Builders of small assembly machines need a compact pneumatic parallel gripper with two jaws. It picks up parts of up to about 1 kg and must not drop them when the air fails. Several units stand side by side on one handling arm, so thickness and mass count most. We sell through dealers, whose customers own fingers, plates and switches that must fit unchanged.

- **Base:** two M4 screws at opposite corners, 30.2 × 20.8 mm apart, and two 3 mm dowels 32 mm apart.
- **Rear face:** two M3 screws 25 mm apart.
- **Fingers:** two M4 screws 9 mm apart, each in a 6 H7 counterbore 2 mm deep.
- **Air and sensing:** M5 ports for 4 mm tube, and round 4 mm magnetic switches.

We run CNC mills, lathes, grinders, a small press shop and a laser. Regional suppliers offer castings, mouldings, extrusions, springs, heat treatment and coating.

| Subject | Target or limit |
|---|---|
| Yearly volume | 1,500 |
| Factory cost | at most €120, for a dealer price near €400 |
| Stroke | 8 mm a jaw |
| Grip at 6 bar, both jaws summed | 220 N |
| Grip without air, summed | at least 40 N |
| Workpiece held by friction | 1.1 kg |
| Closing time | 0.04 s |
| Repeatability of grip position | 0.05 mm |
| Static pull along the fingers | 450 N, shared by both jaws |
| Static side load | 100 N at the tip of a 70 mm finger |
| Size, jaws open, with hose fittings | 65 long × 30 thick × 65 mm high |
| Mass with hose fittings | 210 g |
| Air | filtered, 4 to 8 bar |
| Surroundings | 5 to 80 °C, IP40 |

# The design

## What the grip asks of the air

At a friction of 0.1, 220 N summed holds 22 N. A 1.1 kg part weighs 10.8 N, so the factor is 2.

Three cases size the rest:
- closing at 6 bar with the 220 N grip
- opening at 4 bar against whatever holds the part without air
- the side load on a 70 mm finger with the jaws wide open

## Holding on without air, in 30 mm of thickness

| Choice | Taken | Alternative | Why the alternative loses |
|---|---|---|---|
| Grip without air | spring under the piston | check valve in the port | alone, it holds only while no seal leaks |
| Cylinder | one, in line with the fingers | two across, one per jaw | each needs a bore of at least 15.3 mm (110 N / 0.6 MPa). Side by side with 2 mm walls they take 36.6 mm. Stacked they fit, but double the pistons, seals and covers |
| Drive | wedge, 10 mm travel for 8 mm a jaw | wedge at 45° | needs a bore of 25.6 mm; with 2 mm walls each gripper in the row is 2.6 mm thicker |
| | | wedge with 14 mm travel | adds 4 mm to the cylinder and 4 mm to the jaws: 66.5 mm high |
| | | two bell cranks | pivots and pins add pieces and play |
| Jaw guides | plain, greased | bought roller rails | too large a share of €120 |

## Wedge angle and bore

The wedge flanks lie at atan(8/10) = 38.7° to the rod. With friction of 0.1 on the flanks, the summed jaw force is 1/tan(38.7° + 5.7°) = 1.02 of the rod force. Guide friction takes a tenth of the rod force. Tilt and twist take more, and I carry 0.78 as an estimate to be tested.

- The rod must give 220 / 0.78 = 282 N. Seals cost about 10 N and the spring adds 70 N, so air supplies 222 N. With a 6 mm rod this needs a bore of 22.5 mm, and I take 23 mm.
- The rod side has 387 mm²: 232 N at 6 bar and 310 N at 8 bar.
- Closing grip is 0.78 × (232 + 70 − 10) = 228 N.

The spring has 1.7 mm wire, 17.8 mm outside diameter and 3.4 N/mm. It gives 70 N closed and 104 N open. At 4 bar the piston pushes 166 N, which leaves 52 N to open after spring and seals.

Closing in 0.04 s means 250 mm/s. Through a 1.5 mm airway the air moves at 387 × 250 / 1.77, about 55 m/s.

## Turning one stroke into two

The wedge is a tapped hub with two wings and one slanted rib on each face, sloping opposite ways. Each rib drives one jaw in both directions. At 8 bar and mid stroke, with both jaws gripping, a flank carries about 275 N on 1.76 × 6.4 mm, or 24 MPa. Hardened, ground steel on both sides suits that.

The ribs twist the wedge. Its wings take this on ground jaw faces with 0.04 mm of play, while the ribs stay 0.2 mm from the housing.

The closed jaws show no opening, so a wedge in one piece with its rod could not go in. The wedge goes in between the jaws, and the rod is screwed into it from the cylinder.

If one jaw is blocked wide open at 8 bar, I estimate 350 N sideways on the wedge. The rod runs in a bronze bush 9.6 mm long, and the piston skirt is the second bearing. The bush then sees about 960 N, or 17 MPa, and the rod about 310 MPa in bending. That calls for tempered alloy steel.

## Jaws that carry long fingers

The jaws share a channel 15 mm wide and 17.6 mm deep. A rib of 4.4 × 2.3 mm on each wall holds one jaw. Wide open, 28.5 mm of each jaw stays inside.

- **Pull:** 225 N on 27.2 × 2.28 mm averages 3.6 MPa, and about four times that at the loaded end. There the wall root sees 4 × (225 × 4.2 / (22.5 × 6² / 6) + 225 / (22.5 × 6)) = 35 MPa.
- **Side load:** 100 N at 70 mm, with 15 mm between the reactions, pushes the wall's mouth outward with 567 N. The walls are 6 mm thick. With the 6 mm over a screw counterbore left out, the root sees 567 × 17.6 / (22.5 × 6² / 6) = 74 MPa. Twice that at the loaded end, if the wall spreads the load, is below the 240 MPa yield; four times, as in the pull, is 296 MPa and above it.

## Getting seals past holes and edges

The cylinder is cut straight into the housing and narrows from 25 to 23.8 to 23 mm, with a 20° cone leading into each of the two smaller bores. The opening airways end in the 23.8 mm step, which the piston seal passes without touching. The piston's crown stands in the hollow cover and the spring reaches up inside the piston; both save height.

A circlip holds the cover. Its groove leaves 0.4 mm to the broad faces, which is the price of a 27 mm body.

## Pieces, materials and processes

The housing has about 30 cm³ of metal: 81 g in aluminium, but 235 g in steel, which alone breaks the mass limit. A casting would still need every working face machined, and pores could leak through the thin walls.

| Piece | Material | Process | What it asks of the shape |
|---|---|---|---|
| Housing | aluminium 6061-T6 | milled from bar, hard anodised | bores stepped from one end, channel open at both ends |
| Jaw, 2 alike | 16MnCr5 | milled, case-hardened, ground | run-out for the wheel in the slot |
| Wedge | 16MnCr5 | milled, case-hardened, ground | a wing and rib reached from each side |
| Piston rod | 42CrMo4 | turned, broached, tempered, ground, hard chromed | plain cylinder between the ends |
| Guide bush | phosphor bronze | turned | seat and bore in one chucking |
| Piston | aluminium 6061-T6 | turned, pocket milled, hard anodised | running face and socket in one chucking |
| Cover | stainless steel 303 | turned | hollow and groove cut on the bar |
| Closing spring | VDSiCr spring wire | coiled, ground, shot-peened | closed, flat ends |
| Centring sleeve, 4 | 100Cr6 | turned, hardened, ground | plain 6 h7 outside |
| Label | PET film | die-cut | flat, rounded corners |

Making both jaws from one program serves the cost aim.

Bought parts are the circlip, ring magnet, nitrile seals, M3 piston screw, four port plugs, two push-in fittings, and the check valve and tee that go in the box, which aren't in the model yet. Nitrile suits 5 to 80 °C.

## Air lines and switches

Both M5 ports face one narrow side, so the hoses leave together. The port near the base opens the jaws; the one nearer the jaws closes them. Plugged M3 ports in the base and rear face allow mounting without hoses. Switches sit in two C-slots and read the piston's magnet. The gripper has no wiring of its own.

When the air fails, the spring alone lets parts above 0.48 kg slip, so a piloted check valve for 4 mm tube is to come in the box. It goes into the closing hose close to the gripper, or into the closing line ahead of the plate where there are no hoses. A tee in the opening line feeds its pilot. The valve shuts the closing air in until air is sent to open the jaws, or until its vent button is pressed.

At a friction of 0.1, a 1.1 kg part needs 108 N of grip, or 108 / 0.78 = 138 N at the rod. The spring less the seals gives 60 N. The shut-in air must give the other 78 N, which takes 2 bar on 387 mm².

## Assembly and service

1. Plug the spare ports. Fit the rod seal in the bush and press the bush in.
2. Slide the greased jaws into the channel with the wedge between them.
3. Hold the jaws flush and screw the rod into the wedge with a 3 mm key at 2.5 N m.
4. Add the spring and the piston with its seals and magnet. Hold the piston down and tighten its screw.
5. Fit the cover and circlip, then the hose fittings, label and sleeves. Pack the check valve and its tee with the gripper.

For service, the air that the check valve shuts in must be let out first, with the valve's vent button. The piston must then be held down before its screw is undone, because the spring still pushes with 70 N.

## Check against the brief

| Target | Verdict |
|---|---|
| Fingers, plates and switches fit unchanged | met in the brief's screw, dowel, counterbore and port sizes, all drawn as asked; 4 mm switches fit the 4.2 mm slots, but their switching on the magnet is to be tested |
| 1,500 a year | not shown: no piece needs a casting or moulding tool, but the machine hours for some 30 a week must be worked out |
| €120 | not costed, nor is the check valve; both need a costing before release. Plain guides, one jaw design and the bore in the housing serve it |
| 8 mm a jaw | met: 10 × 0.8 |
| 220 N at 6 bar | 228 N calculated; friction to be tested |
| 40 N without air | 0.78 × (70 − 10) = 47 N; to be tested |
| 1.1 kg | with air, factor 2 at friction 0.1 if the 220 N is confirmed; without air, missed by the spring alone: 47 N × 0.1 = 4.7 N holds only 0.48 kg, with no margin. The check valve backs it up: air shut in at 6 bar keeps the factor of 2 at first, and 1.1 kg slips once that air has fallen to 2 bar. Before release, the valve and seals must be tested to keep 1.1 kg gripped for as long as a user needs to set the part down. If the air stays away longer, heavier parts need fingers that reach under them, which the customers' own may not do. The buyer has yet to say how long the grip must last |
| 0.04 s | to be tested with the check valve in the line |
| 0.05 mm | to be tested; the slot has 0.02 mm of play |
| 450 N pull | met: about 14 MPa at the loaded end of the guide and 35 MPa at the wall root, against 240 MPa yield |
| 100 N side load | not shown: 150 to 296 MPa at the wall root, against 240 MPa yield. The peak in its sharp corner must be worked out, the walls thickened within the 30 mm and 210 g if it is too high, and the root then tested |
| 65 × 30 × 65 mm | met: 57.1 × 27.1 × 58.5 mm; the check valve lies apart from the gripper, in the closing line |
| 210 g | 187 g without the check valve and its tee, which the arm carries too; to be checked that they weigh no more than the 23 g left |
| 4 to 8 bar | opens at 4 bar with 52 N spare by calculation, once the check valve has let the closing air out; to be tested with 8 bar shut in |
| 5 to 80 °C | seals suit it; grease to be tested |
| IP40 | to be tested: wide open, a jaw pocket shows a 0.85 mm slit against the 1 mm probe |

Weak spots that stay open:
- The circlip's lip is 1.2 mm deep, where the standard asks 1.8 mm for full load. It carries some 400 N, about 4 MPa in shear. Lip and 0.4 mm wall need a pressure-cycling test.
- In the last millimetre before wide open the closing flanks lose contact area, and pressure rises to an estimated 33 MPa at 8 bar with both jaws gripping, and to about 56 MPa if one jaw alone is blocked there. Wear at both is to be tested.
- The spring's fatigue margin is slim, estimated at 1.16, and depends on shot-peening; a life test must confirm it.
- The channel has no wipers, so the gripper suits clean surroundings only; the buyer must be asked whether that is enough.
- If the check valve is left out, or the hose between it and the gripper comes off, only the spring holds, and parts above 0.48 kg can drop. The instructions must say so, but that doesn't stop the drop. Where hoses are used, a valve fixed to the closing port would, as long as it and the seals hold the air; whether one fits the size and mass limits must be worked out before release.

design.py (build123d, millimetres) builds the pieces and their assembly, and ends with product, the parts list, where each made piece names the folder of its shop programs. Its other words: bodies: what moves as one, the first standing still; joins: how the copies of a body hold; joints: a tree, each at 0 in the pose drawn; loose: taken away before the rest moves; stops: copies that meet at the end of a range; loops: pins that close a linkage; springs: their two ends; order: each copy with the way it comes from, and how far; show: about six seconds of the product at work; stands: false if it is held, hung or bolted down; mounted: what a wall, door or bench holds; along: threaded on before the wire is fixed; part_of: the larger machine; yearly: how many are made in a year; spec: the ratings, loads, sizes and flows of such a product; drives: what moves each axis; tools: tool points with their payload.

FILE: design.py
"""Two-jaw pneumatic parallel gripper with a closing spring: 8 mm a jaw, 220 N at 6 bar."""
import math

from build123d import *


# Housing. Its origin is the middle of the base face; every "depth" is measured down from that face.
LENGTH, WIDTH, HEIGHT = 36.5, 27, 56.5
CORNER_R, JAW_END_R = 1.5, 1
EDGE_BREAK = 0.2
LEAD_IN = 0.3
SEAL_ANGLE = 20  # of every cone that a seal is pushed over

# Jaw channel, with a guide rib on each wall
CHANNEL_W, CHANNEL_H = 15, 17.6
RIB_FOOT, RIB_H, RIB_W = 4.5, 4.4, 2.3
FLOOR_DEPTH = HEIGHT - CHANNEL_H

# Cylinder. It narrows in steps, so that no seal touches an edge or a cross hole on its way in.
RECESS_D, RECESS_BREAK = 25, 0.1
CLIP_GROOVE_D, CLIP_GROOVE_W, CLIP_DEPTH = 26.2, 1.3, 1.2  # groove for DIN 472 25 x 1.2
RECESS_DEPTH, COVER_MOUTH_D = 3.4, 24.4  # the cover's shoulder
COVER_BORE_D, COVER_BORE_DEPTH = 23.8, 8.4  # H8; it runs on past the opening airways
BORE_D, BORE_DEPTH = 23, 31.5  # H7
SPRING_SEAT_D, SPRING_SEAT_DEPTH = 18.4, 33.9
BUSH_SEAT_D = 10  # H7

# Metric threads: pitch and tap drill
PITCH = {3: 0.5, 4: 0.7, 5: 0.8}
CORE = {d: d - p for d, p in PITCH.items()}
POINT = 140  # angle of the drills' points

# Mounting at the base: two M4, and two holes for ISO 8734 dowels of 3 mm
BASE_SCREW, BASE_SCREW_X, BASE_SCREW_Y = 4, 15.1, 10.4
BASE_THREAD, BASE_DRILLED = 6, 8.1
DOWEL_D, DOWEL_X, DOWEL_BREAK = 3, 16, 0.1
DOWEL_HOLE, DOWEL_CORE, DOWEL_DRILLED = 3.5, 2.8, 4.1
# Mounting by the rear face: two ISO 4762 M3 from the front, and two dowels
CROSS_X, CROSS_DEPTH, CROSS_D, CROSS_BORE_D = 12.5, 35.3, 3.4, 6
CROSS_BORE = 7
REAR_DOWEL_X = 7.5

# Air: M5 ports for the fittings, plugged M3 ports for hoseless mounting
PORT, PORT_Y = 5, -4.2
PORT_THREAD, PORT_DRILLED = 4.2, 5.4
OPEN_DEPTH, CLOSE_DEPTH = 7.5, 30
AIRWAY_D, AIRWAY_SIDE, AIRWAY_REAR = 1.5, 9, 9.5
PLUG, PLUG_X, PLUG_Y, PLUG_SUNK = 3, 14.5, 5.3, 0.2
PLUG_L, PLUG_THREAD = 3, 4
REAR_PORT_X, REAR_PORT_DRILLED = 10, 4.8
OPEN_DRILLED = 6.5  # the near base port drops into the opening port
UNDERCUT_D, UNDERCUT_W, UNDERCUT_OFFSET, UNDERCUT_DEPTH = 16, 2, 7, 27.5  # joins the far base port to the rod side
UNDERCUT_ANGLE = math.degrees(math.atan2(PLUG_Y, PLUG_X))

# C-slots for round magnetic switches of 4 mm
SENSOR_D, SENSOR_X, SENSOR_Y, SENSOR_MOUTH = 4.2, 15.7, 6, 3
SENSOR_DEPTHS = {-1: 33.2, 1: 31.5}  # by side: drilled, and ending short of the cross holes
SENSOR_MOUTH_DEPTH, SENSOR_MOUTH_CUT = 35, 2

# Wedge drive, greased for life
STROKE = 8  # of each jaw
TRAVEL = 10  # of the piston
SLOPE = STROKE / TRAVEL
WEDGE_ANGLE = math.degrees(math.atan(SLOPE))
WEDGE_H, WEDGE_RIB, WEDGE_R = 6, 5, 0.5  # its height, a rib's width along the jaw, its corners
WEDGE_GAP = 0.2  # from each rib to the housing's, so that the wings alone take the wedge's twist
WEDGE_T = CHANNEL_W - 2 * RIB_W - 2 * WEDGE_GAP  # over both ribs
WEDGE_HUB_L, WEDGE_HUB_T = 5.5, 6
WING, WING_GAP, WING_PLAY = 7, 0.06, 0.04  # the wings carry the ribs and bear on the jaws against the wedge's twist
END_ROOM = 0.3  # between the wedge and the channel's floor or the pocket's end, with the piston on a stop

# Jaws, ground to match the housing and greased for life. Their origin is the middle of the channel's floor.
PLAY = 0.02  # at each guiding face; the housing's coat takes 0.0125 of it
JAW_INNER = 0.01  # each inner face from the centre plane
JAW_OUTER = CHANNEL_W / 2 - PLAY
JAW_GROOVE_Y = CHANNEL_W / 2 - RIB_W - 0.15  # clear of the rib's crest
GROOVE_NEAR, GROOVE_FAR = RIB_FOOT - PLAY, RIB_FOOT + RIB_H + PLAY
RAMP, GUIDE_RAMP_L, TAIL_RAMP_L = 0.2, 1, 2  # at the ends of the foot and the groove's flanks, and on the tail's inner face
PAD_L, PAD_H = 18, 0.1  # the finger's seat
JAW_H = CHANNEL_H + PAD_H
BACKLASH = 0.02
SLOT_W, SLOT_R = WEDGE_RIB + BACKLASH, 1.1
SLOT_FLOOR = WEDGE_T / 2 + 0.25  # it opens into the guide groove, where the housing's rib covers it
SLOT_END = WEDGE_H + TRAVEL + 2 * END_ROOM
RELIEF_FLOOR = WEDGE_HUB_T / 2 + WING_PLAY  # room for the rod, the hub and a wing; the other jaw covers it
RELIEF_NEAR, RELIEF_KNEE = 3.1, WEDGE_H + END_ROOM + 0.5
RELIEF_MOUTH, RELIEF_FAR = STROKE + RELIEF_NEAR, STROKE + WING + END_ROOM
FINGER_SCREW, FINGER_THREAD, FINGER_DRILLED = 4, 7, 8.1  # ending short of the guide groove
FINGER_PITCH, FINGER_EDGE, FINGER_Y = 9, 4.5, CHANNEL_W / 4
FINGER_X = [LENGTH / 2 - FINGER_EDGE - k * FINGER_PITCH for k in range(2)]
SLEEVE_SEAT_D, SLEEVE_BORE, SLEEVE_SUNK, SLEEVE_PROUD = 6, 4.2, 2, 1.9  # seat 6 H7
SLEEVE_D, SLEEVE_L = SLEEVE_SEAT_D - 0.01, SLEEVE_SUNK + SLEEVE_PROUD  # 6 h7: pushed in by hand, and kept by the finger

# Cover and circlip. The cover's places are measured down from its outer face.
CLIP_T, CLIP_BACK, CLIP_OFFSET = 1.2, 2.7, 1
CLIP_EYE_D, CLIP_EYE_R, CLIP_EYE_ANGLE, CLIP_LUG_R, CLIP_TIP_ANGLE, CLIP_NECK_ANGLE = 2, 10.8, 32, 2.1, 20, 68
COVER_DEPTH = CLIP_DEPTH + CLIP_T
COVER_D, COVER_SPIGOT_D = RECESS_D - 0.1, COVER_BORE_D - 0.08
COVER_T, COVER_FLANGE, COVER_WEB, COVER_HOLLOW_D = 3.9, 0.9, 2, 20.5  # hollow for the piston's crown
COVER_RING_ID, COVER_CORD, COVER_GROOVE_D, COVER_GROOVE_W, COVER_GROOVE_AT = 22, 1, 22.2, 1.4, 1.9

# Guide bush, pressed into the dividing wall. Its origin is its shoulder; it guides the rod over 1.6 diameters.
GUIDE_BORE, BUSH_TIGHT = 6, 0.03  # H7
BUSH_D, BUSH_H = 13.5, 8.4  # it centres the spring, and its top stops the open jaws
BUSH_SPIGOT = FLOOR_DEPTH - SPRING_SEAT_DEPTH - 0.1  # just short of the jaws
GLAND_D, GLAND_W = 9, 2.4  # groove of the rod seal
BEAD_D, BEAD_MOUTH_D, BEAD_H = 8.4, 9.1, 1.3  # the seal is pushed straight past this bead
ROD_SEAL_H, ROD_SEAL_LIP = 2.2, 0.2
GLAND_AT = BUSH_H - BEAD_H - GLAND_W

# Piston. Its places are measured down from the boss that rests on the cover.
PISTON_DEPTH = COVER_DEPTH + COVER_WEB
PISTON_H = SPRING_SEAT_DEPTH - BUSH_H - TRAVEL - PISTON_DEPTH
PISTON_D = BORE_D - 0.12  # before anodising
BOSS_D, BOSS_H = 11, 0.2
MAGNET_D, MAGNET_BORE, MAGNET_T, MAGNET_AT = 22, 20, 2, 4.1
CROWN_D = MAGNET_BORE - 0.06
PISTON_GROOVE_D, PISTON_GROOVE_W, PISTON_GROOVE_AT = 20, 2.2, 5.3  # the skirt below it is the rod's second bearing
PISTON_SEAT_AT, HUB_D = 1.7, 12  # the spring reaches up between the hub and the skirt
SOCKET_D, SOCKET_L = 6, 7  # H7
SOCKET_RING_ID, SOCKET_CORD, SOCKET_GROOVE_D, SOCKET_GROOVE_W, SOCKET_GROOVE_AT = 6, 1, 7.6, 1.4, 7.7
SCREW, SCREW_L, SCREW_HEAD_D, SCREW_HEAD_H, SCREW_SUNK, SCREW_HOLE_D = 3, 12, 6.72, 1.86, 0.2, 3.2  # ISO 10642 M3x12
SINK_D = SCREW_HEAD_D + 2 * SCREW_SUNK
QUAD_CORD = 1.78  # AS568-018

# Piston rod. Its origin is the shoulder that bears on the wedge.
ROD_D = GUIDE_BORE - 0.06  # 0.03 of play once it is chromed and its bush pressed in
ROD_END_D = ROD_D - 2 * LEAD_IN  # smaller than the bores of both seals
WEDGE_DEPTH = FLOOR_DEPTH + END_ROOM
ROD_L = WEDGE_DEPTH - (PISTON_DEPTH + PISTON_H - SOCKET_L)
ROD_THREAD, ROD_DRILLED = 9.5, 11
KEY, KEY_SOCKET, KEY_PILOT_D, KEY_PILOT = 3, 2.5, 3.1, 3.5  # for an ISO 2936 hexagon key
STUD, STUD_L, STUD_NECK_D, STUD_NECK = 4, 5.8, 3, 1.4
STUD_NECK_R = (STUD - STUD_NECK_D) / 2

# Closing spring, ends closed and ground: 3.4 N/mm, 70 N with the jaws closed and 104 N with them open.
# Its corrected shear runs from 670 to 990 MPa; open, it is 4.2 from solid, where EN 13906-1 asks 3.6.
SPRING_D, SPRING_WIRE, SPRING_COILS, SPRING_FREE = 17.8, 1.7, 6, 48.4
SPRING_L = SPRING_SEAT_DEPTH - PISTON_DEPTH - PISTON_SEAT_AT

# Push-in fittings, M5 for tube of 4 mm. Their places are measured out from the port's face.
FITTING_HEX, FITTING_D, COLLAR_D, TUBE_D = 8, 7.8, 7.4, 4.2
FITTING_STUD, FITTING_ORIFICE, TUBE_STOP = 3, 2.4, 2.5
WASHER_D, WASHER_T = 7.6, 0.6
HEX_FROM, HEX_TO, FITTING_L = 2, 6.2, 10.5
GUIDE_D, GUIDE_TO = 7.2, 10.8
GUIDE_SEAT_D, GUIDE_FROM, GUIDE_TIGHT = 6.4, 7, 0.02
RELEASE_A, RELEASE_B, RELEASE_FROM, RELEASE_TO, RELEASE_R, NOTCH_W = 9.8, 7.9, 11.3, 12.6, 0.5, 1.8
DIMPLE_D, DIMPLE_X = 0.7, 3.6
RELEASE_STEM_D, BARB_D, BARB_L, RELEASE_TRAVEL = 5.2, 5.8, 0.6, 0.5
HEX_TURNS, RELEASE_TURNS = (15, 49), (22, 175)  # as tightened: the opening port, the closing port

LABEL_L, LABEL_H, LABEL_R, LABEL_T, LABEL_DEPTH = 31.5, 19.3, 1, 0.1, 2.7

BASE_Z = SLEEVE_PROUD + PAD_H + HEIGHT  # the sleeves end at z = 0
FLOOR_Z = BASE_Z - FLOOR_DEPTH
BAR, BAR_MAX = 6, 8  # supply pressure, nominal and highest

UP, DOWN = (Align.CENTER, Align.CENTER, Align.MIN), (Align.CENTER, Align.CENTER, Align.MAX)


def diagonal(x, y):
    """A place and its twin, half a turn about the cylinder's axis."""
    return [(x, y), (-x, -y)]


def on_side(y, depth):
    return Plane((-LENGTH / 2, y, -depth), z_dir=(-1, 0, 0))


def on_front(x, depth):
    return Plane((x, -WIDTH / 2, -depth), z_dir=(0, -1, 0))


def on_rear(x, depth):
    return Plane((x, WIDTH / 2, -depth), z_dir=(0, 1, 0))


def point_length(d):
    return d / 2 / math.tan(math.radians(POINT / 2))


def cone_length(wide, narrow):
    """Of the cone that leads a seal from one diameter to the other."""
    return (wide - narrow) / 2 / math.tan(math.radians(SEAL_ANGLE))


def seal_cone(wide, narrow):
    """A seal's lead-in, narrowing downward from each current location."""
    Cone(narrow / 2, wide / 2, cone_length(wide, narrow), align=DOWN, mode=Mode.SUBTRACT)


def bore(d, depth, lead_in=0):
    """A flat-bottomed hole at each current location."""
    Cylinder(d / 2, depth, align=DOWN, mode=Mode.SUBTRACT)
    if lead_in:
        Cone(d / 2, d / 2 + lead_in, lead_in, align=DOWN, mode=Mode.SUBTRACT)


def drill(d, depth):
    """A drilled hole, with its point, at each current location."""
    bore(d, depth)
    with Locations((0, 0, -depth)):
        Cone(0, d / 2, point_length(d), align=DOWN, mode=Mode.SUBTRACT)


def tap(d, thread, drilled):
    drill(CORE[d], drilled)
    bore(d, thread)


def channel_corners(wider=0):
    """The channel's section (y, z) in the housing, from the jaw end round to the jaw end."""
    wall, crest = CHANNEL_W / 2 + wider, CHANNEL_W / 2 - RIB_W + wider
    near, far = FLOOR_DEPTH + RIB_FOOT + wider, FLOOR_DEPTH + RIB_FOOT + RIB_H - wider
    side = [(wall, -HEIGHT - 1), (wall, -far), (crest, -far), (crest, -near), (wall, -near), (wall, wider - FLOOR_DEPTH)]
    return side + [(-y, z) for y, z in reversed(side)]


def jaw_corners(stock=0):
    """A jaw's outline (x, z), with a ramp at each end of its foot."""
    ramp_l = GUIDE_RAMP_L * (1 + stock / RAMP)
    end = [(LENGTH / 2 - ramp_l, stock - PLAY), (LENGTH / 2, -PLAY - RAMP), (LENGTH / 2, LEAD_IN - JAW_H), (LENGTH / 2 - LEAD_IN - stock, -JAW_H - stock)]
    return [(-x, z) for x, z in end[:1]] + end + [(-x, z) for x, z in end[:0:-1]]


def groove_corners():
    """The guide groove (x, z), which flares at both ends."""
    end = [(LENGTH / 2 - GUIDE_RAMP_L, -GROOVE_NEAR), (LENGTH / 2, RAMP - GROOVE_NEAR), (LENGTH / 2, -RAMP - GROOVE_FAR), (LENGTH / 2 - GUIDE_RAMP_L, -GROOVE_FAR)]
    return end + [(-x, z) for x, z in reversed(end)]


def slanted(width, start, end):
    """Corners (x, z) of a band along the front rib of the wedge, from start to end below its root."""
    middle = [-SLOPE * h for h in (start, end)]
    return [(middle[0] - width / 2, -start), (middle[1] - width / 2, -end), (middle[1] + width / 2, -end), (middle[0] + width / 2, -start)]


def slot_corners(lead=1):
    """The slot in a jaw, in the jaw's x and z; it runs out through the jaw's foot."""
    return [(x, z - END_ROOM) for x, z in slanted(SLOT_W, -lead, SLOT_END - END_ROOM)]


def run_out():
    """Both centres (x, z) of the notch at the slot's end, which clears the rib's tip and the grinding wheel."""
    return [(SLOT_R - RELIEF_FAR, SLOT_R - SLOT_END), (-SLOPE * (SLOT_END - SLOT_R - END_ROOM), SLOT_R - SLOT_END)]


def relief_outline(lead=1):
    """Corners and corner radii of the room that the rod and the wedge's hub and wing sweep in a jaw."""
    shoulder = RELIEF_NEAR - SLOPE * (SLOT_END - RELIEF_KNEE)
    mouth = RELIEF_MOUTH - lead * (RELIEF_FAR - RELIEF_MOUTH) / TRAVEL
    corners = [(-mouth, lead), (-RELIEF_FAR, -TRAVEL), (-RELIEF_FAR, -SLOT_END), (shoulder, -SLOT_END), (RELIEF_NEAR, -RELIEF_KNEE), (RELIEF_NEAR, lead)]
    return corners, [0, SLOT_R, SLOT_R, SLOT_R, SLOT_R, 0]


def wing_outline():
    """Corners and corner radii of the wedge's front half: half of the hub, and a wing."""
    return [(-WING, 0), (-WING, -WEDGE_H), (WEDGE_HUB_L / 2, -WEDGE_H), (WEDGE_HUB_L / 2, 0)], [WEDGE_R, WEDGE_R, 0, 0]


def rib_outline():
    """Corners and corner radii of the wedge's front rib."""
    return slanted(WEDGE_RIB, 0, WEDGE_H), [WEDGE_R] * 4


def rounded_polygon(corners, radii):
    with BuildSketch() as outline:
        Polygon(*corners, align=None)
        for corner, radius in zip(corners, radii):
            if radius:
                fillet(outline.vertices().sort_by_distance(corner)[0], radius)
    return outline.sketch


def make_housing():
    with BuildPart() as housing:
        Box(LENGTH, WIDTH, HEIGHT, align=DOWN)
        fillet(housing.edges().filter_by(Axis.Z), CORNER_R)
        fillet(housing.edges().group_by(Axis.Z)[0], JAW_END_R)

        # jaw channel, with a lead-in at both mouths
        with BuildSketch(Plane.YZ):
            Polygon(*channel_corners(), align=None)
        extrude(amount=LENGTH / 2, both=True, mode=Mode.SUBTRACT)
        for side in (-1, 1):
            for wider in (0, LEAD_IN):
                with BuildSketch(Plane.YZ.offset(side * (LENGTH / 2 - LEAD_IN + wider))):
                    Polygon(*channel_corners(wider), align=None)
            loft(ruled=True, mode=Mode.SUBTRACT)

        # cylinder, from the cover's recess down to the seat of the guide bush
        bore(RECESS_D, RECESS_DEPTH, RECESS_BREAK)
        with Locations((0, 0, -CLIP_DEPTH)):
            bore(CLIP_GROOVE_D, CLIP_GROOVE_W)
        bore(COVER_BORE_D, COVER_BORE_DEPTH)
        with Locations((0, 0, -RECESS_DEPTH)):
            seal_cone(COVER_MOUTH_D, COVER_BORE_D)
        bore(BORE_D, BORE_DEPTH)
        with Locations((0, 0, -COVER_BORE_DEPTH)):
            seal_cone(COVER_BORE_D, BORE_D)
        with Locations((0, 0, -BORE_DEPTH)):
            bore(SPRING_SEAT_D, SPRING_SEAT_DEPTH - BORE_DEPTH, LEAD_IN)
        with Locations((0, 0, -SPRING_SEAT_DEPTH)):
            bore(BUSH_SEAT_D, FLOOR_DEPTH - SPRING_SEAT_DEPTH, LEAD_IN)

        # base face
        with Locations(*diagonal(BASE_SCREW_X, BASE_SCREW_Y)):
            tap(BASE_SCREW, BASE_THREAD, BASE_DRILLED)
        with Locations(*diagonal(DOWEL_X, 0)):
            drill(DOWEL_CORE, DOWEL_DRILLED)
            bore(DOWEL_D, DOWEL_HOLE, DOWEL_BREAK)
        with Locations((-PLUG_X, -PLUG_Y)):
            tap(PLUG, PLUG_THREAD, OPEN_DRILLED)
        with Locations((PLUG_X, PLUG_Y)):
            tap(PLUG, PLUG_THREAD, UNDERCUT_DEPTH)
        with Locations((0, 0, UNDERCUT_W - UNDERCUT_DEPTH)), PolarLocations(UNDERCUT_OFFSET, 1, UNDERCUT_ANGLE):
            bore(UNDERCUT_D, UNDERCUT_W)

        # sensor slots
        for side, depth in SENSOR_DEPTHS.items():
            with Locations((side * SENSOR_X, -side * SENSOR_Y)):
                drill(SENSOR_D, depth)
            with BuildSketch(Plane.YZ.offset(side * LENGTH / 2)):
                with Locations((-side * SENSOR_Y, 0)):
                    SlotOverall(2 * SENSOR_MOUTH_DEPTH, SENSOR_MOUTH, rotation=90)
            extrude(amount=-side * SENSOR_MOUTH_CUT, mode=Mode.SUBTRACT)

        # main ports
        with Locations(on_side(PORT_Y, OPEN_DEPTH), on_side(PORT_Y, CLOSE_DEPTH)):
            bore(CORE[PORT], PORT_DRILLED)
            bore(PORT, PORT_THREAD)
            bore(AIRWAY_D, AIRWAY_SIDE)

        # counterbored cross holes
        with Locations(on_front(-CROSS_X, CROSS_DEPTH), on_front(CROSS_X, CROSS_DEPTH)):
            bore(CROSS_D, WIDTH)
            bore(CROSS_BORE_D, CROSS_BORE, DOWEL_BREAK)

        # rear face: dowel holes and spare ports
        with Locations(on_rear(-REAR_DOWEL_X, CROSS_DEPTH), on_rear(REAR_DOWEL_X, CROSS_DEPTH)):
            drill(DOWEL_CORE, DOWEL_DRILLED)
            bore(DOWEL_D, DOWEL_HOLE, DOWEL_BREAK)
        with Locations(on_rear(REAR_PORT_X, OPEN_DEPTH), on_rear(REAR_PORT_X, CLOSE_DEPTH)):
            tap(PLUG, PLUG_THREAD, REAR_PORT_DRILLED)
            bore(AIRWAY_D, AIRWAY_REAR)
    return housing.part


def make_jaw():
    """The front jaw, which opens toward +x; the rear one is the same piece, turned half round."""
    with BuildPart() as jaw:
        with BuildSketch(Plane.XZ.offset(JAW_INNER)):
            Polygon(*jaw_corners(), align=None)
        extrude(amount=JAW_OUTER - JAW_INNER, dir=(0, -1, 0))
        chamfer(jaw.faces().sort_by(Axis.Y)[0].edges(), LEAD_IN)
        chamfer(jaw.faces().sort_by(Axis.Y)[-1].edges(), EDGE_BREAK)

        # guide groove, and the step behind the finger's pad
        with BuildSketch(Plane.XZ.offset(JAW_GROOVE_Y)):
            Polygon(*groove_corners(), align=None)
        extrude(amount=JAW_OUTER - JAW_GROOVE_Y, dir=(0, -1, 0), mode=Mode.SUBTRACT)
        with Locations((LENGTH / 2 - PAD_L, 0, -CHANNEL_H)):
            Box(LENGTH, CHANNEL_W, PAD_H, align=(Align.MAX, Align.CENTER, Align.MAX), mode=Mode.SUBTRACT)

        # ramp on the tail, which rides back onto the other jaw from wide open
        with BuildSketch():
            Polygon((TAIL_RAMP_L - LENGTH / 2, -JAW_INNER), (-LENGTH / 2, -JAW_INNER), (-LENGTH / 2, -JAW_INNER - RAMP), align=None)
        extrude(amount=JAW_H, dir=(0, 0, -1), mode=Mode.SUBTRACT)

        # slanted slot for the wedge's rib, and the shallower room for its hub and wing and for the rod
        slot, relief = rounded_polygon(slot_corners(), [0, SLOT_R, SLOT_R, 0]), rounded_polygon(*relief_outline())
        extrude(Plane.XZ * slot, amount=SLOT_FLOOR, dir=(0, -1, 0), mode=Mode.SUBTRACT)
        with BuildSketch(Plane.XZ):
            SlotCenterPoint((Vector(run_out()[0]) + Vector(run_out()[1])) / 2, run_out()[0], 2 * SLOT_R)
        extrude(amount=SLOT_FLOOR, dir=(0, -1, 0), mode=Mode.SUBTRACT)
        extrude(Plane.XZ * relief, amount=RELIEF_FLOOR, dir=(0, -1, 0), mode=Mode.SUBTRACT)

        # finger screws, each with the seat of a centring sleeve
        with Locations(*[Plane((x, -FINGER_Y, -JAW_H), z_dir=(0, 0, -1)) for x in FINGER_X]):
            tap(FINGER_SCREW, FINGER_THREAD, FINGER_DRILLED)
            bore(SLEEVE_SEAT_D, SLEEVE_SUNK, EDGE_BREAK)
    return jaw.part


def make_wedge():
    """A tapped hub with two wings, whose ribs slope in opposite senses; the origin is the middle of the root face."""
    # it goes into the channel between the jaws, and the rod is screwed into it from the cylinder
    wing, rib = rounded_polygon(*wing_outline()), rounded_polygon(*rib_outline())
    with BuildPart() as wedge:
        extrude(Plane.XZ.offset(WING_GAP / 2) * wing, amount=(WEDGE_HUB_T - WING_GAP) / 2, dir=(0, -1, 0))
        extrude(Plane.XZ.offset(WEDGE_HUB_T / 2) * rib, amount=(WEDGE_T - WEDGE_HUB_T) / 2, dir=(0, -1, 0))
        chamfer(wedge.faces().sort_by(Axis.Y)[0].edges(), EDGE_BREAK)
        add(wedge.part.rotate(Axis.Z, 180))
        Box(WEDGE_HUB_L, WEDGE_HUB_T, WEDGE_H, align=DOWN)
        bore(STUD, WEDGE_H)
    return wedge.part


def make_piston_rod():
    r, end, cone = ROD_D / 2, ROD_END_D / 2, cone_length(ROD_D, ROD_END_D)
    with BuildPart() as rod:
        with BuildSketch(Plane.XZ):
            Polygon((0, 0), (end, 0), (r, cone), (r, ROD_L - cone), (end, ROD_L), (0, ROD_L), align=None)
            Rectangle(STUD / 2, STUD_L, align=(Align.MIN, Align.MAX))
            with Locations((STUD / 2, -STUD_NECK / 2)):
                SlotOverall(STUD_NECK, 2 * STUD_NECK_R, rotation=90, mode=Mode.SUBTRACT)
        revolve(axis=Axis.Z)
        chamfer(rod.edges().filter_by(GeomType.CIRCLE).sort_by(Axis.Z)[0], STUD_NECK_R)

        # thread of the piston's screw, under the socket by which the rod is screwed into the wedge
        with Locations((0, 0, ROD_L)):
            tap(SCREW, ROD_THREAD, ROD_DRILLED)
            bore(KEY_PILOT_D, KEY_PILOT)
        hexagon_socket(KEY, KEY_SOCKET, ROD_L)
    return rod.part


def make_guide_bush():
    seat, cone = BUSH_SEAT_D + BUSH_TIGHT, cone_length(2 * EDGE_BREAK, 0)
    with BuildPart() as bush:
        Cylinder(BUSH_D / 2, BUSH_H, align=UP)
        chamfer(bush.edges().filter_by(GeomType.CIRCLE).sort_by(Axis.Z)[-1], LEAD_IN)
        Cylinder(seat / 2, BUSH_SPIGOT - cone, align=DOWN)
        with Locations((0, 0, cone - BUSH_SPIGOT)):
            Cone(seat / 2 - EDGE_BREAK, seat / 2, cone, align=DOWN)

        # bead, the rod seal's groove and the guide
        with Locations((0, 0, BUSH_H)):
            bore(BEAD_D, BEAD_H)
            seal_cone(BEAD_MOUTH_D, BEAD_D)
        with Locations((0, 0, BUSH_H - BEAD_H)):
            bore(GLAND_D, GLAND_W)
        with Locations(Plane((0, 0, -BUSH_SPIGOT), z_dir=(0, 0, -1))):
            bore(GUIDE_BORE, BUSH_SPIGOT + GLAND_AT, EDGE_BREAK)
    return bush.part


def make_piston():
    with BuildPart() as piston:
        Cylinder(BOSS_D / 2, BOSS_H, align=DOWN)
        for d, start, end in ((CROWN_D, BOSS_H, MAGNET_AT), (PISTON_D, MAGNET_AT, PISTON_H)):
            with Locations((0, 0, -start)):
                Cylinder(d / 2, end - start, align=DOWN)

        # groove of the seal, and pocket of the spring
        with BuildSketch(Plane.XZ):
            with Locations((PISTON_GROOVE_D / 2, -PISTON_GROOVE_AT)):
                Rectangle(PISTON_D / 2, PISTON_GROOVE_W, align=(Align.MIN, Align.MAX))
            with Locations((HUB_D / 2, -PISTON_SEAT_AT)):
                Rectangle((SPRING_SEAT_D - HUB_D) / 2, PISTON_H, align=(Align.MIN, Align.MAX))
        revolve(axis=Axis.Z, mode=Mode.SUBTRACT)
        rims = [(CROWN_D, BOSS_H), (PISTON_D, MAGNET_AT), (PISTON_D, PISTON_H), (SPRING_SEAT_D, PISTON_H), (HUB_D, PISTON_H)]
        circles = piston.edges().filter_by(GeomType.CIRCLE)
        chamfer([e for e in circles for d, at in rims if abs(2 * e.radius - d) + abs(e.arc_center.Z + at) < 1e-6], LEAD_IN)

        # countersunk screw from above, socket of the rod from below
        bore(SCREW_HOLE_D, PISTON_H, (SINK_D - SCREW_HOLE_D) / 2)
        with Locations(Plane((0, 0, -PISTON_H), z_dir=(0, 0, -1))):
            bore(SOCKET_D, SOCKET_L, LEAD_IN)
        with Locations((0, 0, -SOCKET_GROOVE_AT)):
            bore(SOCKET_GROOVE_D, SOCKET_GROOVE_W)
    return piston.part


def make_cover():
    with BuildPart() as cover:
        Cylinder(COVER_SPIGOT_D / 2, COVER_T, align=DOWN)
        chamfer(cover.edges().filter_by(GeomType.CIRCLE).sort_by(Axis.Z)[0], LEAD_IN)
        Cylinder(COVER_D / 2, COVER_FLANGE, align=DOWN)
        with BuildSketch(Plane.XZ):
            with Locations((COVER_GROOVE_D / 2, -COVER_GROOVE_AT)):
                Rectangle(COVER_D / 2, COVER_GROOVE_W, align=(Align.MIN, Align.MAX))
        revolve(axis=Axis.Z, mode=Mode.SUBTRACT)
        with Locations((0, 0, -COVER_WEB)):
            bore(COVER_HOLLOW_D, COVER_T - COVER_WEB)
    return cover.part


def make_closing_spring():
    with BuildPart() as spring:
        with BuildSketch():
            Circle(SPRING_D / 2)
            Circle(SPRING_D / 2 - SPRING_WIRE, mode=Mode.SUBTRACT)
        extrude(amount=SPRING_L)
    return spring.part


def make_centring_sleeve():
    with BuildPart() as sleeve:
        Cylinder(SLEEVE_D / 2, SLEEVE_L, align=UP)
        chamfer(sleeve.edges().filter_by(GeomType.CIRCLE), LEAD_IN)
        Cylinder(SLEEVE_BORE / 2, SLEEVE_L, align=UP, mode=Mode.SUBTRACT)
    return sleeve.part


def make_label():
    with BuildPart() as label:
        with BuildSketch():
            RectangleRounded(LABEL_L, LABEL_H, LABEL_R)
        extrude(amount=LABEL_T)
    return label.part


def make_circlip():
    """DIN 472 25 x 1.2, sprung into its groove, with the gap toward +y."""
    outer = CLIP_GROOVE_D / 2
    inner, middle = outer - CLIP_BACK + CLIP_OFFSET, Vector(0, CLIP_OFFSET)

    def polar(r, angle):
        return Vector(0, r).rotate(Axis.Z, -angle)

    eye, tip, neck = polar(CLIP_EYE_R, CLIP_EYE_ANGLE), polar(outer, CLIP_TIP_ANGLE), middle + polar(inner, CLIP_NECK_ANGLE)
    lug = [eye + polar(CLIP_LUG_R, CLIP_EYE_ANGLE + turn) for turn in (270, 180, 135)]
    with BuildPart() as clip:
        with BuildSketch():
            with BuildLine():
                ThreePointArc((0, -outer), (outer, 0), tip)
                Line(tip, lug[0])
                eyelet = ThreePointArc(*lug)
                back = ThreePointArc(neck, middle + polar(inner, 135), middle + polar(inner, 180))
                Spline(lug[-1], neck, tangents=(eyelet % 1, back % 0))
                Line(back @ 1, (0, -outer))
            make_face()
            with Locations(eye):
                Circle(CLIP_EYE_D / 2, mode=Mode.SUBTRACT)
            mirror(about=Plane.YZ)
        extrude(amount=CLIP_T)
    return clip.part


def make_o_ring(inside, cord):
    with BuildPart() as ring:
        Torus((inside + cord) / 2, cord / 2)
    return ring.part


def make_quad_ring():
    lobe = QUAD_CORD / 5
    with BuildPart() as ring:
        with BuildSketch(Plane.XZ):
            with Locations(((PISTON_GROOVE_D + QUAD_CORD) / 2, 0)):
                Rectangle(QUAD_CORD - 2 * lobe, QUAD_CORD - 2 * lobe)
                with GridLocations(QUAD_CORD - 2 * lobe, QUAD_CORD - 2 * lobe, 2, 2):
                    Circle(lobe)
        revolve(axis=Axis.Z)
    return ring.part


def make_rod_seal():
    """A lip ring: the heel lies on z = 0, the lips open upward, drawn as they stand before fitting."""
    r0, r1, h, lip = GUIDE_BORE / 2, GLAND_D / 2, ROD_SEAL_H, ROD_SEAL_LIP
    with BuildPart() as seal:
        with BuildSketch(Plane.XZ):
            Polygon((r0, 0), (r1, 0), (r1, h / 2), (r1 + lip, h - lip), (r1 - lip, h), ((r0 + r1) / 2, h / 2), (r0 + lip, h), (r0 - lip, h - lip), (r0, h / 2), align=None)
        revolve(axis=Axis.Z)
    return seal.part


def make_magnet():
    with BuildPart() as magnet:
        with BuildSketch():
            Circle(MAGNET_D / 2)
            Circle(MAGNET_BORE / 2, mode=Mode.SUBTRACT)
        extrude(amount=MAGNET_T)
    return magnet.part


def hexagon_socket(across_flats, depth, top=0):
    with BuildSketch(Plane.XY.offset(top)) as socket:
        RegularPolygon(across_flats / 2, 6, major_radius=False)
    extrude(socket.sketch, amount=-depth, mode=Mode.SUBTRACT)


def make_piston_screw():
    with BuildPart() as screw:
        Cylinder(SCREW / 2, SCREW_L, align=DOWN)
        chamfer(screw.edges().sort_by(Axis.Z)[0], LEAD_IN)
        Cone(SCREW / 2, SCREW_HEAD_D / 2, SCREW_HEAD_H, align=DOWN)
        hexagon_socket(2, 1.3)
    return screw.part


def make_port_plug():
    with BuildPart() as plug:
        Cylinder(PLUG / 2, PLUG_L, align=DOWN)
        chamfer(plug.edges().filter_by(GeomType.CIRCLE), LEAD_IN)
        hexagon_socket(1.5, 1.2)
    return plug.part


def make_fitting_body():
    corner = FITTING_HEX / 2 / math.cos(math.radians(30))
    bevel = corner - FITTING_D / 2
    with BuildPart() as body:
        with BuildSketch(Plane.XY.offset(HEX_FROM)):
            RegularPolygon(corner, 6)
        extrude(amount=HEX_TO - HEX_FROM)
        with BuildSketch(Plane.XZ):
            Polygon((0, HEX_FROM), (FITTING_D / 2, HEX_FROM), (corner, HEX_FROM + bevel / 2), (corner, HEX_TO - bevel), (FITTING_D / 2, HEX_TO), (0, HEX_TO), align=None)
        revolve(axis=Axis.Z, mode=Mode.INTERSECT)
        with Locations((0, 0, HEX_FROM)):
            Cylinder(FITTING_D / 2, FITTING_L - HEX_FROM, align=UP)
        with Locations((0, 0, WASHER_T)):
            Cylinder(COLLAR_D / 2, HEX_FROM - WASHER_T, align=UP)
            Cylinder(PORT / 2, FITTING_STUD + WASHER_T, align=DOWN)
        ends = body.edges().sort_by(Axis.Z)
        chamfer([ends[0], ends[-1]], LEAD_IN)
        with Locations((0, 0, FITTING_L)):
            bore(GUIDE_SEAT_D, FITTING_L - GUIDE_FROM + BARB_L + RELEASE_TRAVEL)
            bore(TUBE_D, FITTING_L - TUBE_STOP)
            bore(FITTING_ORIFICE, FITTING_L + FITTING_STUD)
    return body.part


def make_fitting_washer():
    with BuildPart() as washer:
        Cylinder(WASHER_D / 2, WASHER_T, align=UP)
        Cylinder(PORT / 2, WASHER_T, align=UP, mode=Mode.SUBTRACT)
    return washer.part


def make_fitting_guide():
    with BuildPart() as guide:
        with Locations((0, 0, GUIDE_TO)):
            Cylinder(GUIDE_D / 2, GUIDE_TO - FITTING_L, align=DOWN)
            Cylinder((GUIDE_SEAT_D + GUIDE_TIGHT) / 2, GUIDE_TO - GUIDE_FROM, align=DOWN)
            bore(RELEASE_STEM_D, GUIDE_TO - GUIDE_FROM)
    return guide.part


def make_release_ring():
    with BuildPart() as ring:
        with BuildSketch(Plane.XY.offset(RELEASE_FROM)):
            Ellipse(RELEASE_A / 2, RELEASE_B / 2)
        extrude(amount=RELEASE_TO - RELEASE_FROM)
        fillet(ring.edges().sort_by(Axis.Z)[-1], RELEASE_R)
        with Locations((0, 0, RELEASE_TO)):
            Cylinder(RELEASE_STEM_D / 2, RELEASE_TO - GUIDE_FROM, align=DOWN)
        with Locations((0, 0, GUIDE_FROM)):
            Cone(RELEASE_STEM_D / 2, BARB_D / 2, BARB_L, align=DOWN)
        with Locations((0, 0, RELEASE_TO)):
            with Locations((0, -RELEASE_B / 2)):
                Box(NOTCH_W, 2 * LEAD_IN, RELEASE_TO - RELEASE_FROM, align=DOWN, mode=Mode.SUBTRACT)
            with Locations((DIMPLE_X, 0)):
                bore(DIMPLE_D, EDGE_BREAK)
            bore(TUBE_D, RELEASE_TO, EDGE_BREAK / 2)
    return ring.part


def below_base(depth, x=0, y=0):
    return Location((x, y, BASE_Z - depth))


def at_port(depth, turn=0):
    """A fitting's place: its z points out of the port, and its x up until it is turned."""
    return Location(Plane((-LENGTH / 2, PORT_Y, BASE_Z - depth), x_dir=(0, 0, 1), z_dir=(-1, 0, 0))) * Rot(0, 0, turn)


if __name__ == "__main__":
    jaw, sleeve, plug = make_jaw(), make_centring_sleeve(), make_port_plug()
    body, washer, guide, release = make_fitting_body(), make_fitting_washer(), make_fitting_guide(), make_release_ring()
    ports = (OPEN_DEPTH, CLOSE_DEPTH)
    assembly = Compound(children=[
        below_base(0) * make_housing(),  # Housing-1
        below_base(FLOOR_DEPTH) * jaw,  # Jaw-1
        below_base(FLOOR_DEPTH) * Rot(0, 0, 180) * jaw,  # Jaw-2
        *[Pos(side * x, -side * FINGER_Y, 0) * sleeve for side in (1, -1) for x in FINGER_X],  # Centring sleeve
        below_base(WEDGE_DEPTH) * make_wedge(),  # Wedge-1
        below_base(WEDGE_DEPTH) * make_piston_rod(),  # Piston rod-1
        below_base(SPRING_SEAT_DEPTH) * make_guide_bush(),  # Guide bush-1
        below_base(SPRING_SEAT_DEPTH - GLAND_AT) * make_rod_seal(),  # Rod seal-1
        below_base(SPRING_SEAT_DEPTH) * make_closing_spring(),  # Closing spring-1
        below_base(PISTON_DEPTH) * make_piston(),  # Piston-1
        below_base(PISTON_DEPTH + PISTON_GROOVE_AT + PISTON_GROOVE_W / 2) * make_quad_ring(),  # Piston seal-1
        below_base(PISTON_DEPTH + SOCKET_GROOVE_AT + SOCKET_GROOVE_W / 2) * make_o_ring(SOCKET_RING_ID, SOCKET_CORD),  # Rod O-ring-1
        below_base(PISTON_DEPTH + MAGNET_AT) * make_magnet(),  # Magnet-1
        below_base(PISTON_DEPTH + SCREW_SUNK) * make_piston_screw(),  # Piston screw-1
        below_base(COVER_DEPTH) * make_cover(),  # Cover-1
        below_base(COVER_DEPTH + COVER_GROOVE_AT + COVER_GROOVE_W / 2) * make_o_ring(COVER_RING_ID, COVER_CORD),  # Cover O-ring-1
        below_base(COVER_DEPTH) * make_circlip(),  # Circlip-1
        *[below_base(PLUG_SUNK, x, y) * plug for x, y in diagonal(PLUG_X, PLUG_Y)],  # Port plug
        *[below_base(depth, REAR_PORT_X, WIDTH / 2 - PLUG_SUNK) * Rot(-90, 0, 0) * plug for depth in ports],  # Port plug
        *[at_port(depth, turn) * body for depth, turn in zip(ports, HEX_TURNS)],  # Fitting body
        *[at_port(depth) * washer for depth in ports],  # Fitting sealing ring
        *[at_port(depth) * guide for depth in ports],  # Fitting guide
        *[at_port(depth, turn) * release for depth, turn in zip(ports, RELEASE_TURNS)],  # Fitting release ring
        below_base(LABEL_DEPTH + LABEL_H / 2, 0, -WIDTH / 2) * Rot(90, 0, 0) * make_label(),  # Label-1
    ])

FITTING = "push-in pneumatic fitting M5, 4 mm tube, straight, miniature, 10 bar"
PULL_AREA = math.pi / 4 * (BORE_D**2 - GUIDE_BORE**2)
RIB_X, RIB_Y, RIB_Z = SLOPE * WEDGE_H / 2, (WEDGE_HUB_T + WEDGE_T) / 4, BASE_Z - WEDGE_DEPTH - WEDGE_H / 2  # where a rib bears
SLEEVES = [(body, side * x, -side * FINGER_Y) for body, side in (("front jaw", 1), ("rear jaw", -1)) for x in FINGER_X]


def thread(male, d, start, end):
    return {"male": male, "d": d, "pitch": PITCH[d], "from": start, "to": end}


def fitting(n):
    return [f"Fitting {part}-{n}" for part in ("body", "sealing ring", "guide", "release ring")]


product = {
    "name": "Pneumatic parallel gripper, 8 mm a jaw, spring closing",
    "yearly": 1500,
    "pieces": {
        "Housing": {"folder": "housing", "material": "aluminium 6061-T6", "finish": "#34363e anodised aluminium"},
        "Jaw": {"folder": "jaw", "material": "case-hardening steel 16MnCr5", "finish": "#9a9a96 steel"},
        "Wedge": {"folder": "wedge", "material": "case-hardening steel 16MnCr5", "finish": "ground steel",
                  "threads": [thread(False, STUD, [0, 0, 0], [0, 0, -WEDGE_H])]},
        "Piston rod": {"folder": "piston_rod", "material": "alloy steel 42CrMo4", "finish": "chrome",
                       "threads": [thread(True, STUD, [0, 0, -STUD_NECK], [0, 0, -STUD_L]), thread(False, SCREW, [0, 0, ROD_L - KEY_PILOT], [0, 0, ROD_L - ROD_THREAD])]},
        "Guide bush": {"folder": "guide_bush", "material": "phosphor bronze", "finish": "bronze"},
        "Piston": {"folder": "piston", "material": "aluminium 6061-T6", "finish": "#cdb48a anodised aluminium"},
        "Cover": {"folder": "cover", "material": "stainless steel 303", "finish": "stainless steel"},
        "Closing spring": {"folder": "closing_spring", "material": "spring steel", "finish": "steel"},  # peened VDSiCr valve-spring wire
        "Centring sleeve": {"folder": "centring_sleeve", "material": "bearing steel 100Cr6", "finish": "ground steel"},
        "Label": {"folder": "label", "material": "PET", "finish": "#ffffff plastic"},
        "Circlip": {"bought": "bore circlip DIN 472 25 x 1.2, groove 26.2 x 1.3", "material": "spring steel", "finish": "blackened spring steel", "grams": 1.4},
        "Cover O-ring": {"bought": "ORING 22x1", "material": "rubber NBR", "finish": "black rubber"},
        "Rod O-ring": {"bought": "ORING 6x1", "material": "rubber NBR", "finish": "black rubber"},
        "Piston seal": {"bought": "quad ring seal 18.77 x 1.78, NBR 70", "material": "rubber NBR", "finish": "black rubber", "grams": 0.2},
        "Rod seal": {"bought": "pneumatic rod seal 6 x 9 x 2.2, u-cup, NBR 70, 10 bar", "material": "rubber NBR", "finish": "black rubber", "grams": 0.1},
        "Magnet": {"bought": "ring magnet 22 x 20 x 2, magnetised along, bonded neodymium", "material": "neodymium", "finish": "dark grey", "grams": 0.8},
        "Piston screw": {"bought": "ISO10642 M3x12"},
        "Port plug": {"bought": "ISO4026 M3x3", "finish": "zinc steel"},
        "Fitting body": {"bought": FITTING, "material": "brass", "finish": "nickel", "grams": 3,
                         "threads": [thread(True, PORT, [0, 0, 0], [0, 0, -FITTING_STUD])]},
        "Fitting sealing ring": {"bought": FITTING, "material": "rubber NBR", "finish": "black rubber", "grams": 0.05},
        "Fitting guide": {"bought": FITTING, "material": "pom", "finish": "dark grey plastic", "grams": 0.1},
        "Fitting release ring": {"bought": FITTING, "material": "pom", "finish": "#1f8cf0 plastic", "grams": 0.15},
    },
    "bodies": {
        "housing": ["Housing-1"],
        "piston": ["Piston-1", "Piston seal-1", "Rod O-ring-1", "Magnet-1", "Piston screw-1", "Piston rod-1", "Wedge-1"],
        "front jaw": ["Jaw-1"],
        "rear jaw": ["Jaw-2"],
        **{f"sleeve {n}": [f"Centring sleeve-{n}"] for n in (1, 2, 3, 4)},
    },
    "joins": [
        ["Guide bush-1", "Housing-1", "press"],  # with sealant; the air and the piston push it onto its shoulder
        ["Magnet-1", "Piston-1", "glue"],
        *[[f"Port plug-{n}", "Housing-1", "glue"] for n in (1, 2, 3, 4)],  # thread sealant
        ["Piston screw-1", "Piston rod-1", "glue"],  # screwed with 0.8 N m and thread locker
        ["Piston rod-1", "Wedge-1", "glue"],  # screwed with 2.5 N m and thread locker
        ["Circlip-1", "Housing-1", "snap"],
        *[[f"Fitting guide-{n}", f"Fitting body-{n}", "press"] for n in (1, 2)],
        *[[f"Fitting release ring-{n}", f"Fitting guide-{n}", "snap"] for n in (1, 2)],
        ["Label-1", "Housing-1", "glue"],
    ],
    "joints": [
        {"name": "piston", "type": "slide", "on": "housing", "moves": "piston", "at": [0, 0, BASE_Z - PISTON_DEPTH - PISTON_SEAT_AT], "axis": [0, 0, -1], "range": [0, TRAVEL]},
        {"name": "front jaw", "type": "slide", "on": "housing", "moves": "front jaw", "at": [0, -FINGER_Y, FLOOR_Z - RIB_FOOT - RIB_H / 2], "axis": [1, 0, 0], "range": [0, STROKE]},
        {"name": "rear jaw", "type": "slide", "on": "housing", "moves": "rear jaw", "at": [0, FINGER_Y, FLOOR_Z - RIB_FOOT - RIB_H / 2], "axis": [-1, 0, 0], "range": [0, STROKE]},
        # the sleeves stick in their greased seats until the user's fingers are screwed on over them
        *[{"name": f"sleeve {n}", "type": "slide", "on": body, "moves": f"sleeve {n}", "at": [x, y, SLEEVE_L - SLEEVE_SUNK / 2], "axis": [0, 0, -1], "range": [0, SLEEVE_L], "loose": True}
          for n, (body, x, y) in enumerate(SLEEVES, 1)],
    ],
    "stops": [
        {"joint": "piston", "at": 0, "between": ["Piston-1", "Cover-1"]},
        {"joint": "piston", "at": TRAVEL, "between": ["Piston-1", "Guide bush-1"]},
    ],
    "loops": [
        {"type": "slot", "between": ["front jaw", "piston"], "at": [-RIB_X, -RIB_Y, RIB_Z], "axis": [0, 1, 0], "along": [-STROKE, 0, -TRAVEL]},
        {"type": "slot", "between": ["rear jaw", "piston"], "at": [RIB_X, RIB_Y, RIB_Z], "axis": [0, 1, 0], "along": [STROKE, 0, -TRAVEL]},
    ],
    "springs": [{"copy": "Closing spring-1", "from": ["housing", [0, 0, BASE_Z - SPRING_SEAT_DEPTH]], "to": ["piston", [0, 0, BASE_Z - SPRING_SEAT_DEPTH + SPRING_L]]}],
    # Supply: air of 4 to 8 bar from the machine's 5/2 valve, about 11 cm3 a cycle. The port by the base opens, the port by the jaws closes.
    # There is no electric part; the slots take the user's magnetic switches. On a stop or a loss of air the spring keeps the grip.
    "drives": [{"joint": "piston", "by": ["Housing-1", "Piston-1"], "rated": round(PULL_AREA * BAR / 10), "peak": round(PULL_AREA * BAR_MAX / 10), "speed": 250, "brake": False}],
    "tools": [{"on": "Jaw-1", "at": [0, 0, 0], "payload_kg": 1.1}],
    "order": [
        {"put": ["Housing-1"]},
        {"put": ["Port plug-1", "Port plug-2"], "from": [0, 0, 1], "travel": 8},
        {"put": ["Port plug-3", "Port plug-4"], "from": [0, 1, 0], "travel": 8},
        {"group": "guide", "steps": [{"put": ["Guide bush-1"]}, {"put": ["Rod seal-1"], "from": [0, 0, 1], "travel": 6}]},
        {"put": ["@guide"], "from": [0, 0, 1], "travel": 45},
        {"group": "jaws", "steps": [
            {"put": ["Jaw-1"]},
            {"put": ["Wedge-1"], "from": [0, 1, 0], "travel": 12},
            {"put": ["Jaw-2"], "from": [0, 1, 0], "travel": 12},
        ]},
        {"put": ["@jaws"], "from": [1, 0, 0], "travel": 45},
        {"put": ["Piston rod-1"], "from": [0, 0, 1], "travel": 50},  # the vice that holds the housing by its narrow faces keeps the flush jaws shut
        {"put": ["Closing spring-1"], "from": [0, 0, 1], "travel": 40},
        {"group": "piston", "steps": [
            {"put": ["Piston-1"]},
            {"put": ["Rod O-ring-1"], "from": [0, 0, -1], "travel": 8},
            {"put": ["Piston seal-1"], "from": [0, 0, 1], "travel": 10},
            {"put": ["Magnet-1"], "from": [0, 0, 1], "travel": 8},
        ]},
        {"put": ["@piston"], "from": [0, 0, 1], "travel": 30},
        {"put": ["Piston screw-1"], "from": [0, 0, 1], "travel": 20},
        {"group": "cover", "steps": [{"put": ["Cover-1"]}, {"put": ["Cover O-ring-1"], "from": [0, 0, -1], "travel": 6}]},
        {"put": ["@cover"], "from": [0, 0, 1], "travel": 12},
        {"put": ["Circlip-1"], "from": [0, 0, 1], "travel": 8},  # squeezed with pliers
        {"put": fitting(1), "from": [-1, 0, 0], "travel": 10},
        {"put": fitting(2), "from": [-1, 0, 0], "travel": 10},
        {"put": ["Label-1"], "from": [0, -1, 0], "travel": 8},
        {"put": [f"Centring sleeve-{n}" for n in (1, 2, 3, 4)], "from": [0, 0, -1], "travel": 8},
    ],
    "show": [
        {"move": {"piston": TRAVEL}, "seconds": 1.2},
        {"move": {"piston": 0}, "seconds": 1},
        {"move": {"piston": TRAVEL}, "seconds": 1},
        {"move": {"piston": TRAVEL / 3}, "seconds": 1},
        {"move": {"piston": TRAVEL}, "seconds": 0.8},
        {"move": {"piston": 0}, "seconds": 1},
    ],
    "stands": False,
    "mounted": ["Housing-1"],
    "part_of": "handling robot",
    "spec": {
        "grams": 187,  # 180 g, and the two fittings
        "ip": 40,
        "work": [{"drive": "piston", "by": "fluid", "out": "front jaw", "travel": STROKE, "newtons": 110, "rated": round(PULL_AREA * BAR / 10)}],
        "loads": [
            {"in": "Housing-1", "bar": BAR_MAX},
            *[{"on": f"Jaw-{n}", "newtons": 225, "way": [0, 0, -1], "at": [side * sum(FINGER_X) / 2, -side * FINGER_Y, SLEEVE_PROUD]} for n, side in ((1, 1), (2, -1))],  # 450 N axial in all
            {"on": "Jaw-1", "newtons": 100, "way": [0, -1, 0], "at": [sum(FINGER_X) / 2, -FINGER_Y, SLEEVE_PROUD - 70]},  # 7 N m, at the tip of the longest finger
        ],
        "mates": [["Housing-1", "M5"], ["Housing-1", "M4"], ["Jaw-1", "M4"], ["Jaw-2", "M4"]],
        "flows": [
            {"of": "air", "bar": BAR, "in": [-LENGTH / 2 - FITTING_L, PORT_Y, BASE_Z - OPEN_DEPTH], "out": [0, (COVER_BORE_D + MAGNET_D) / 4, BASE_Z - OPEN_DEPTH], "bore": 1},
            {"of": "air", "bar": BAR, "in": [-LENGTH / 2 - FITTING_L, PORT_Y, BASE_Z - CLOSE_DEPTH], "out": [0, (BORE_D + SPRING_D) / 4, BASE_Z - CLOSE_DEPTH], "bore": 1},
        ],
    },
}
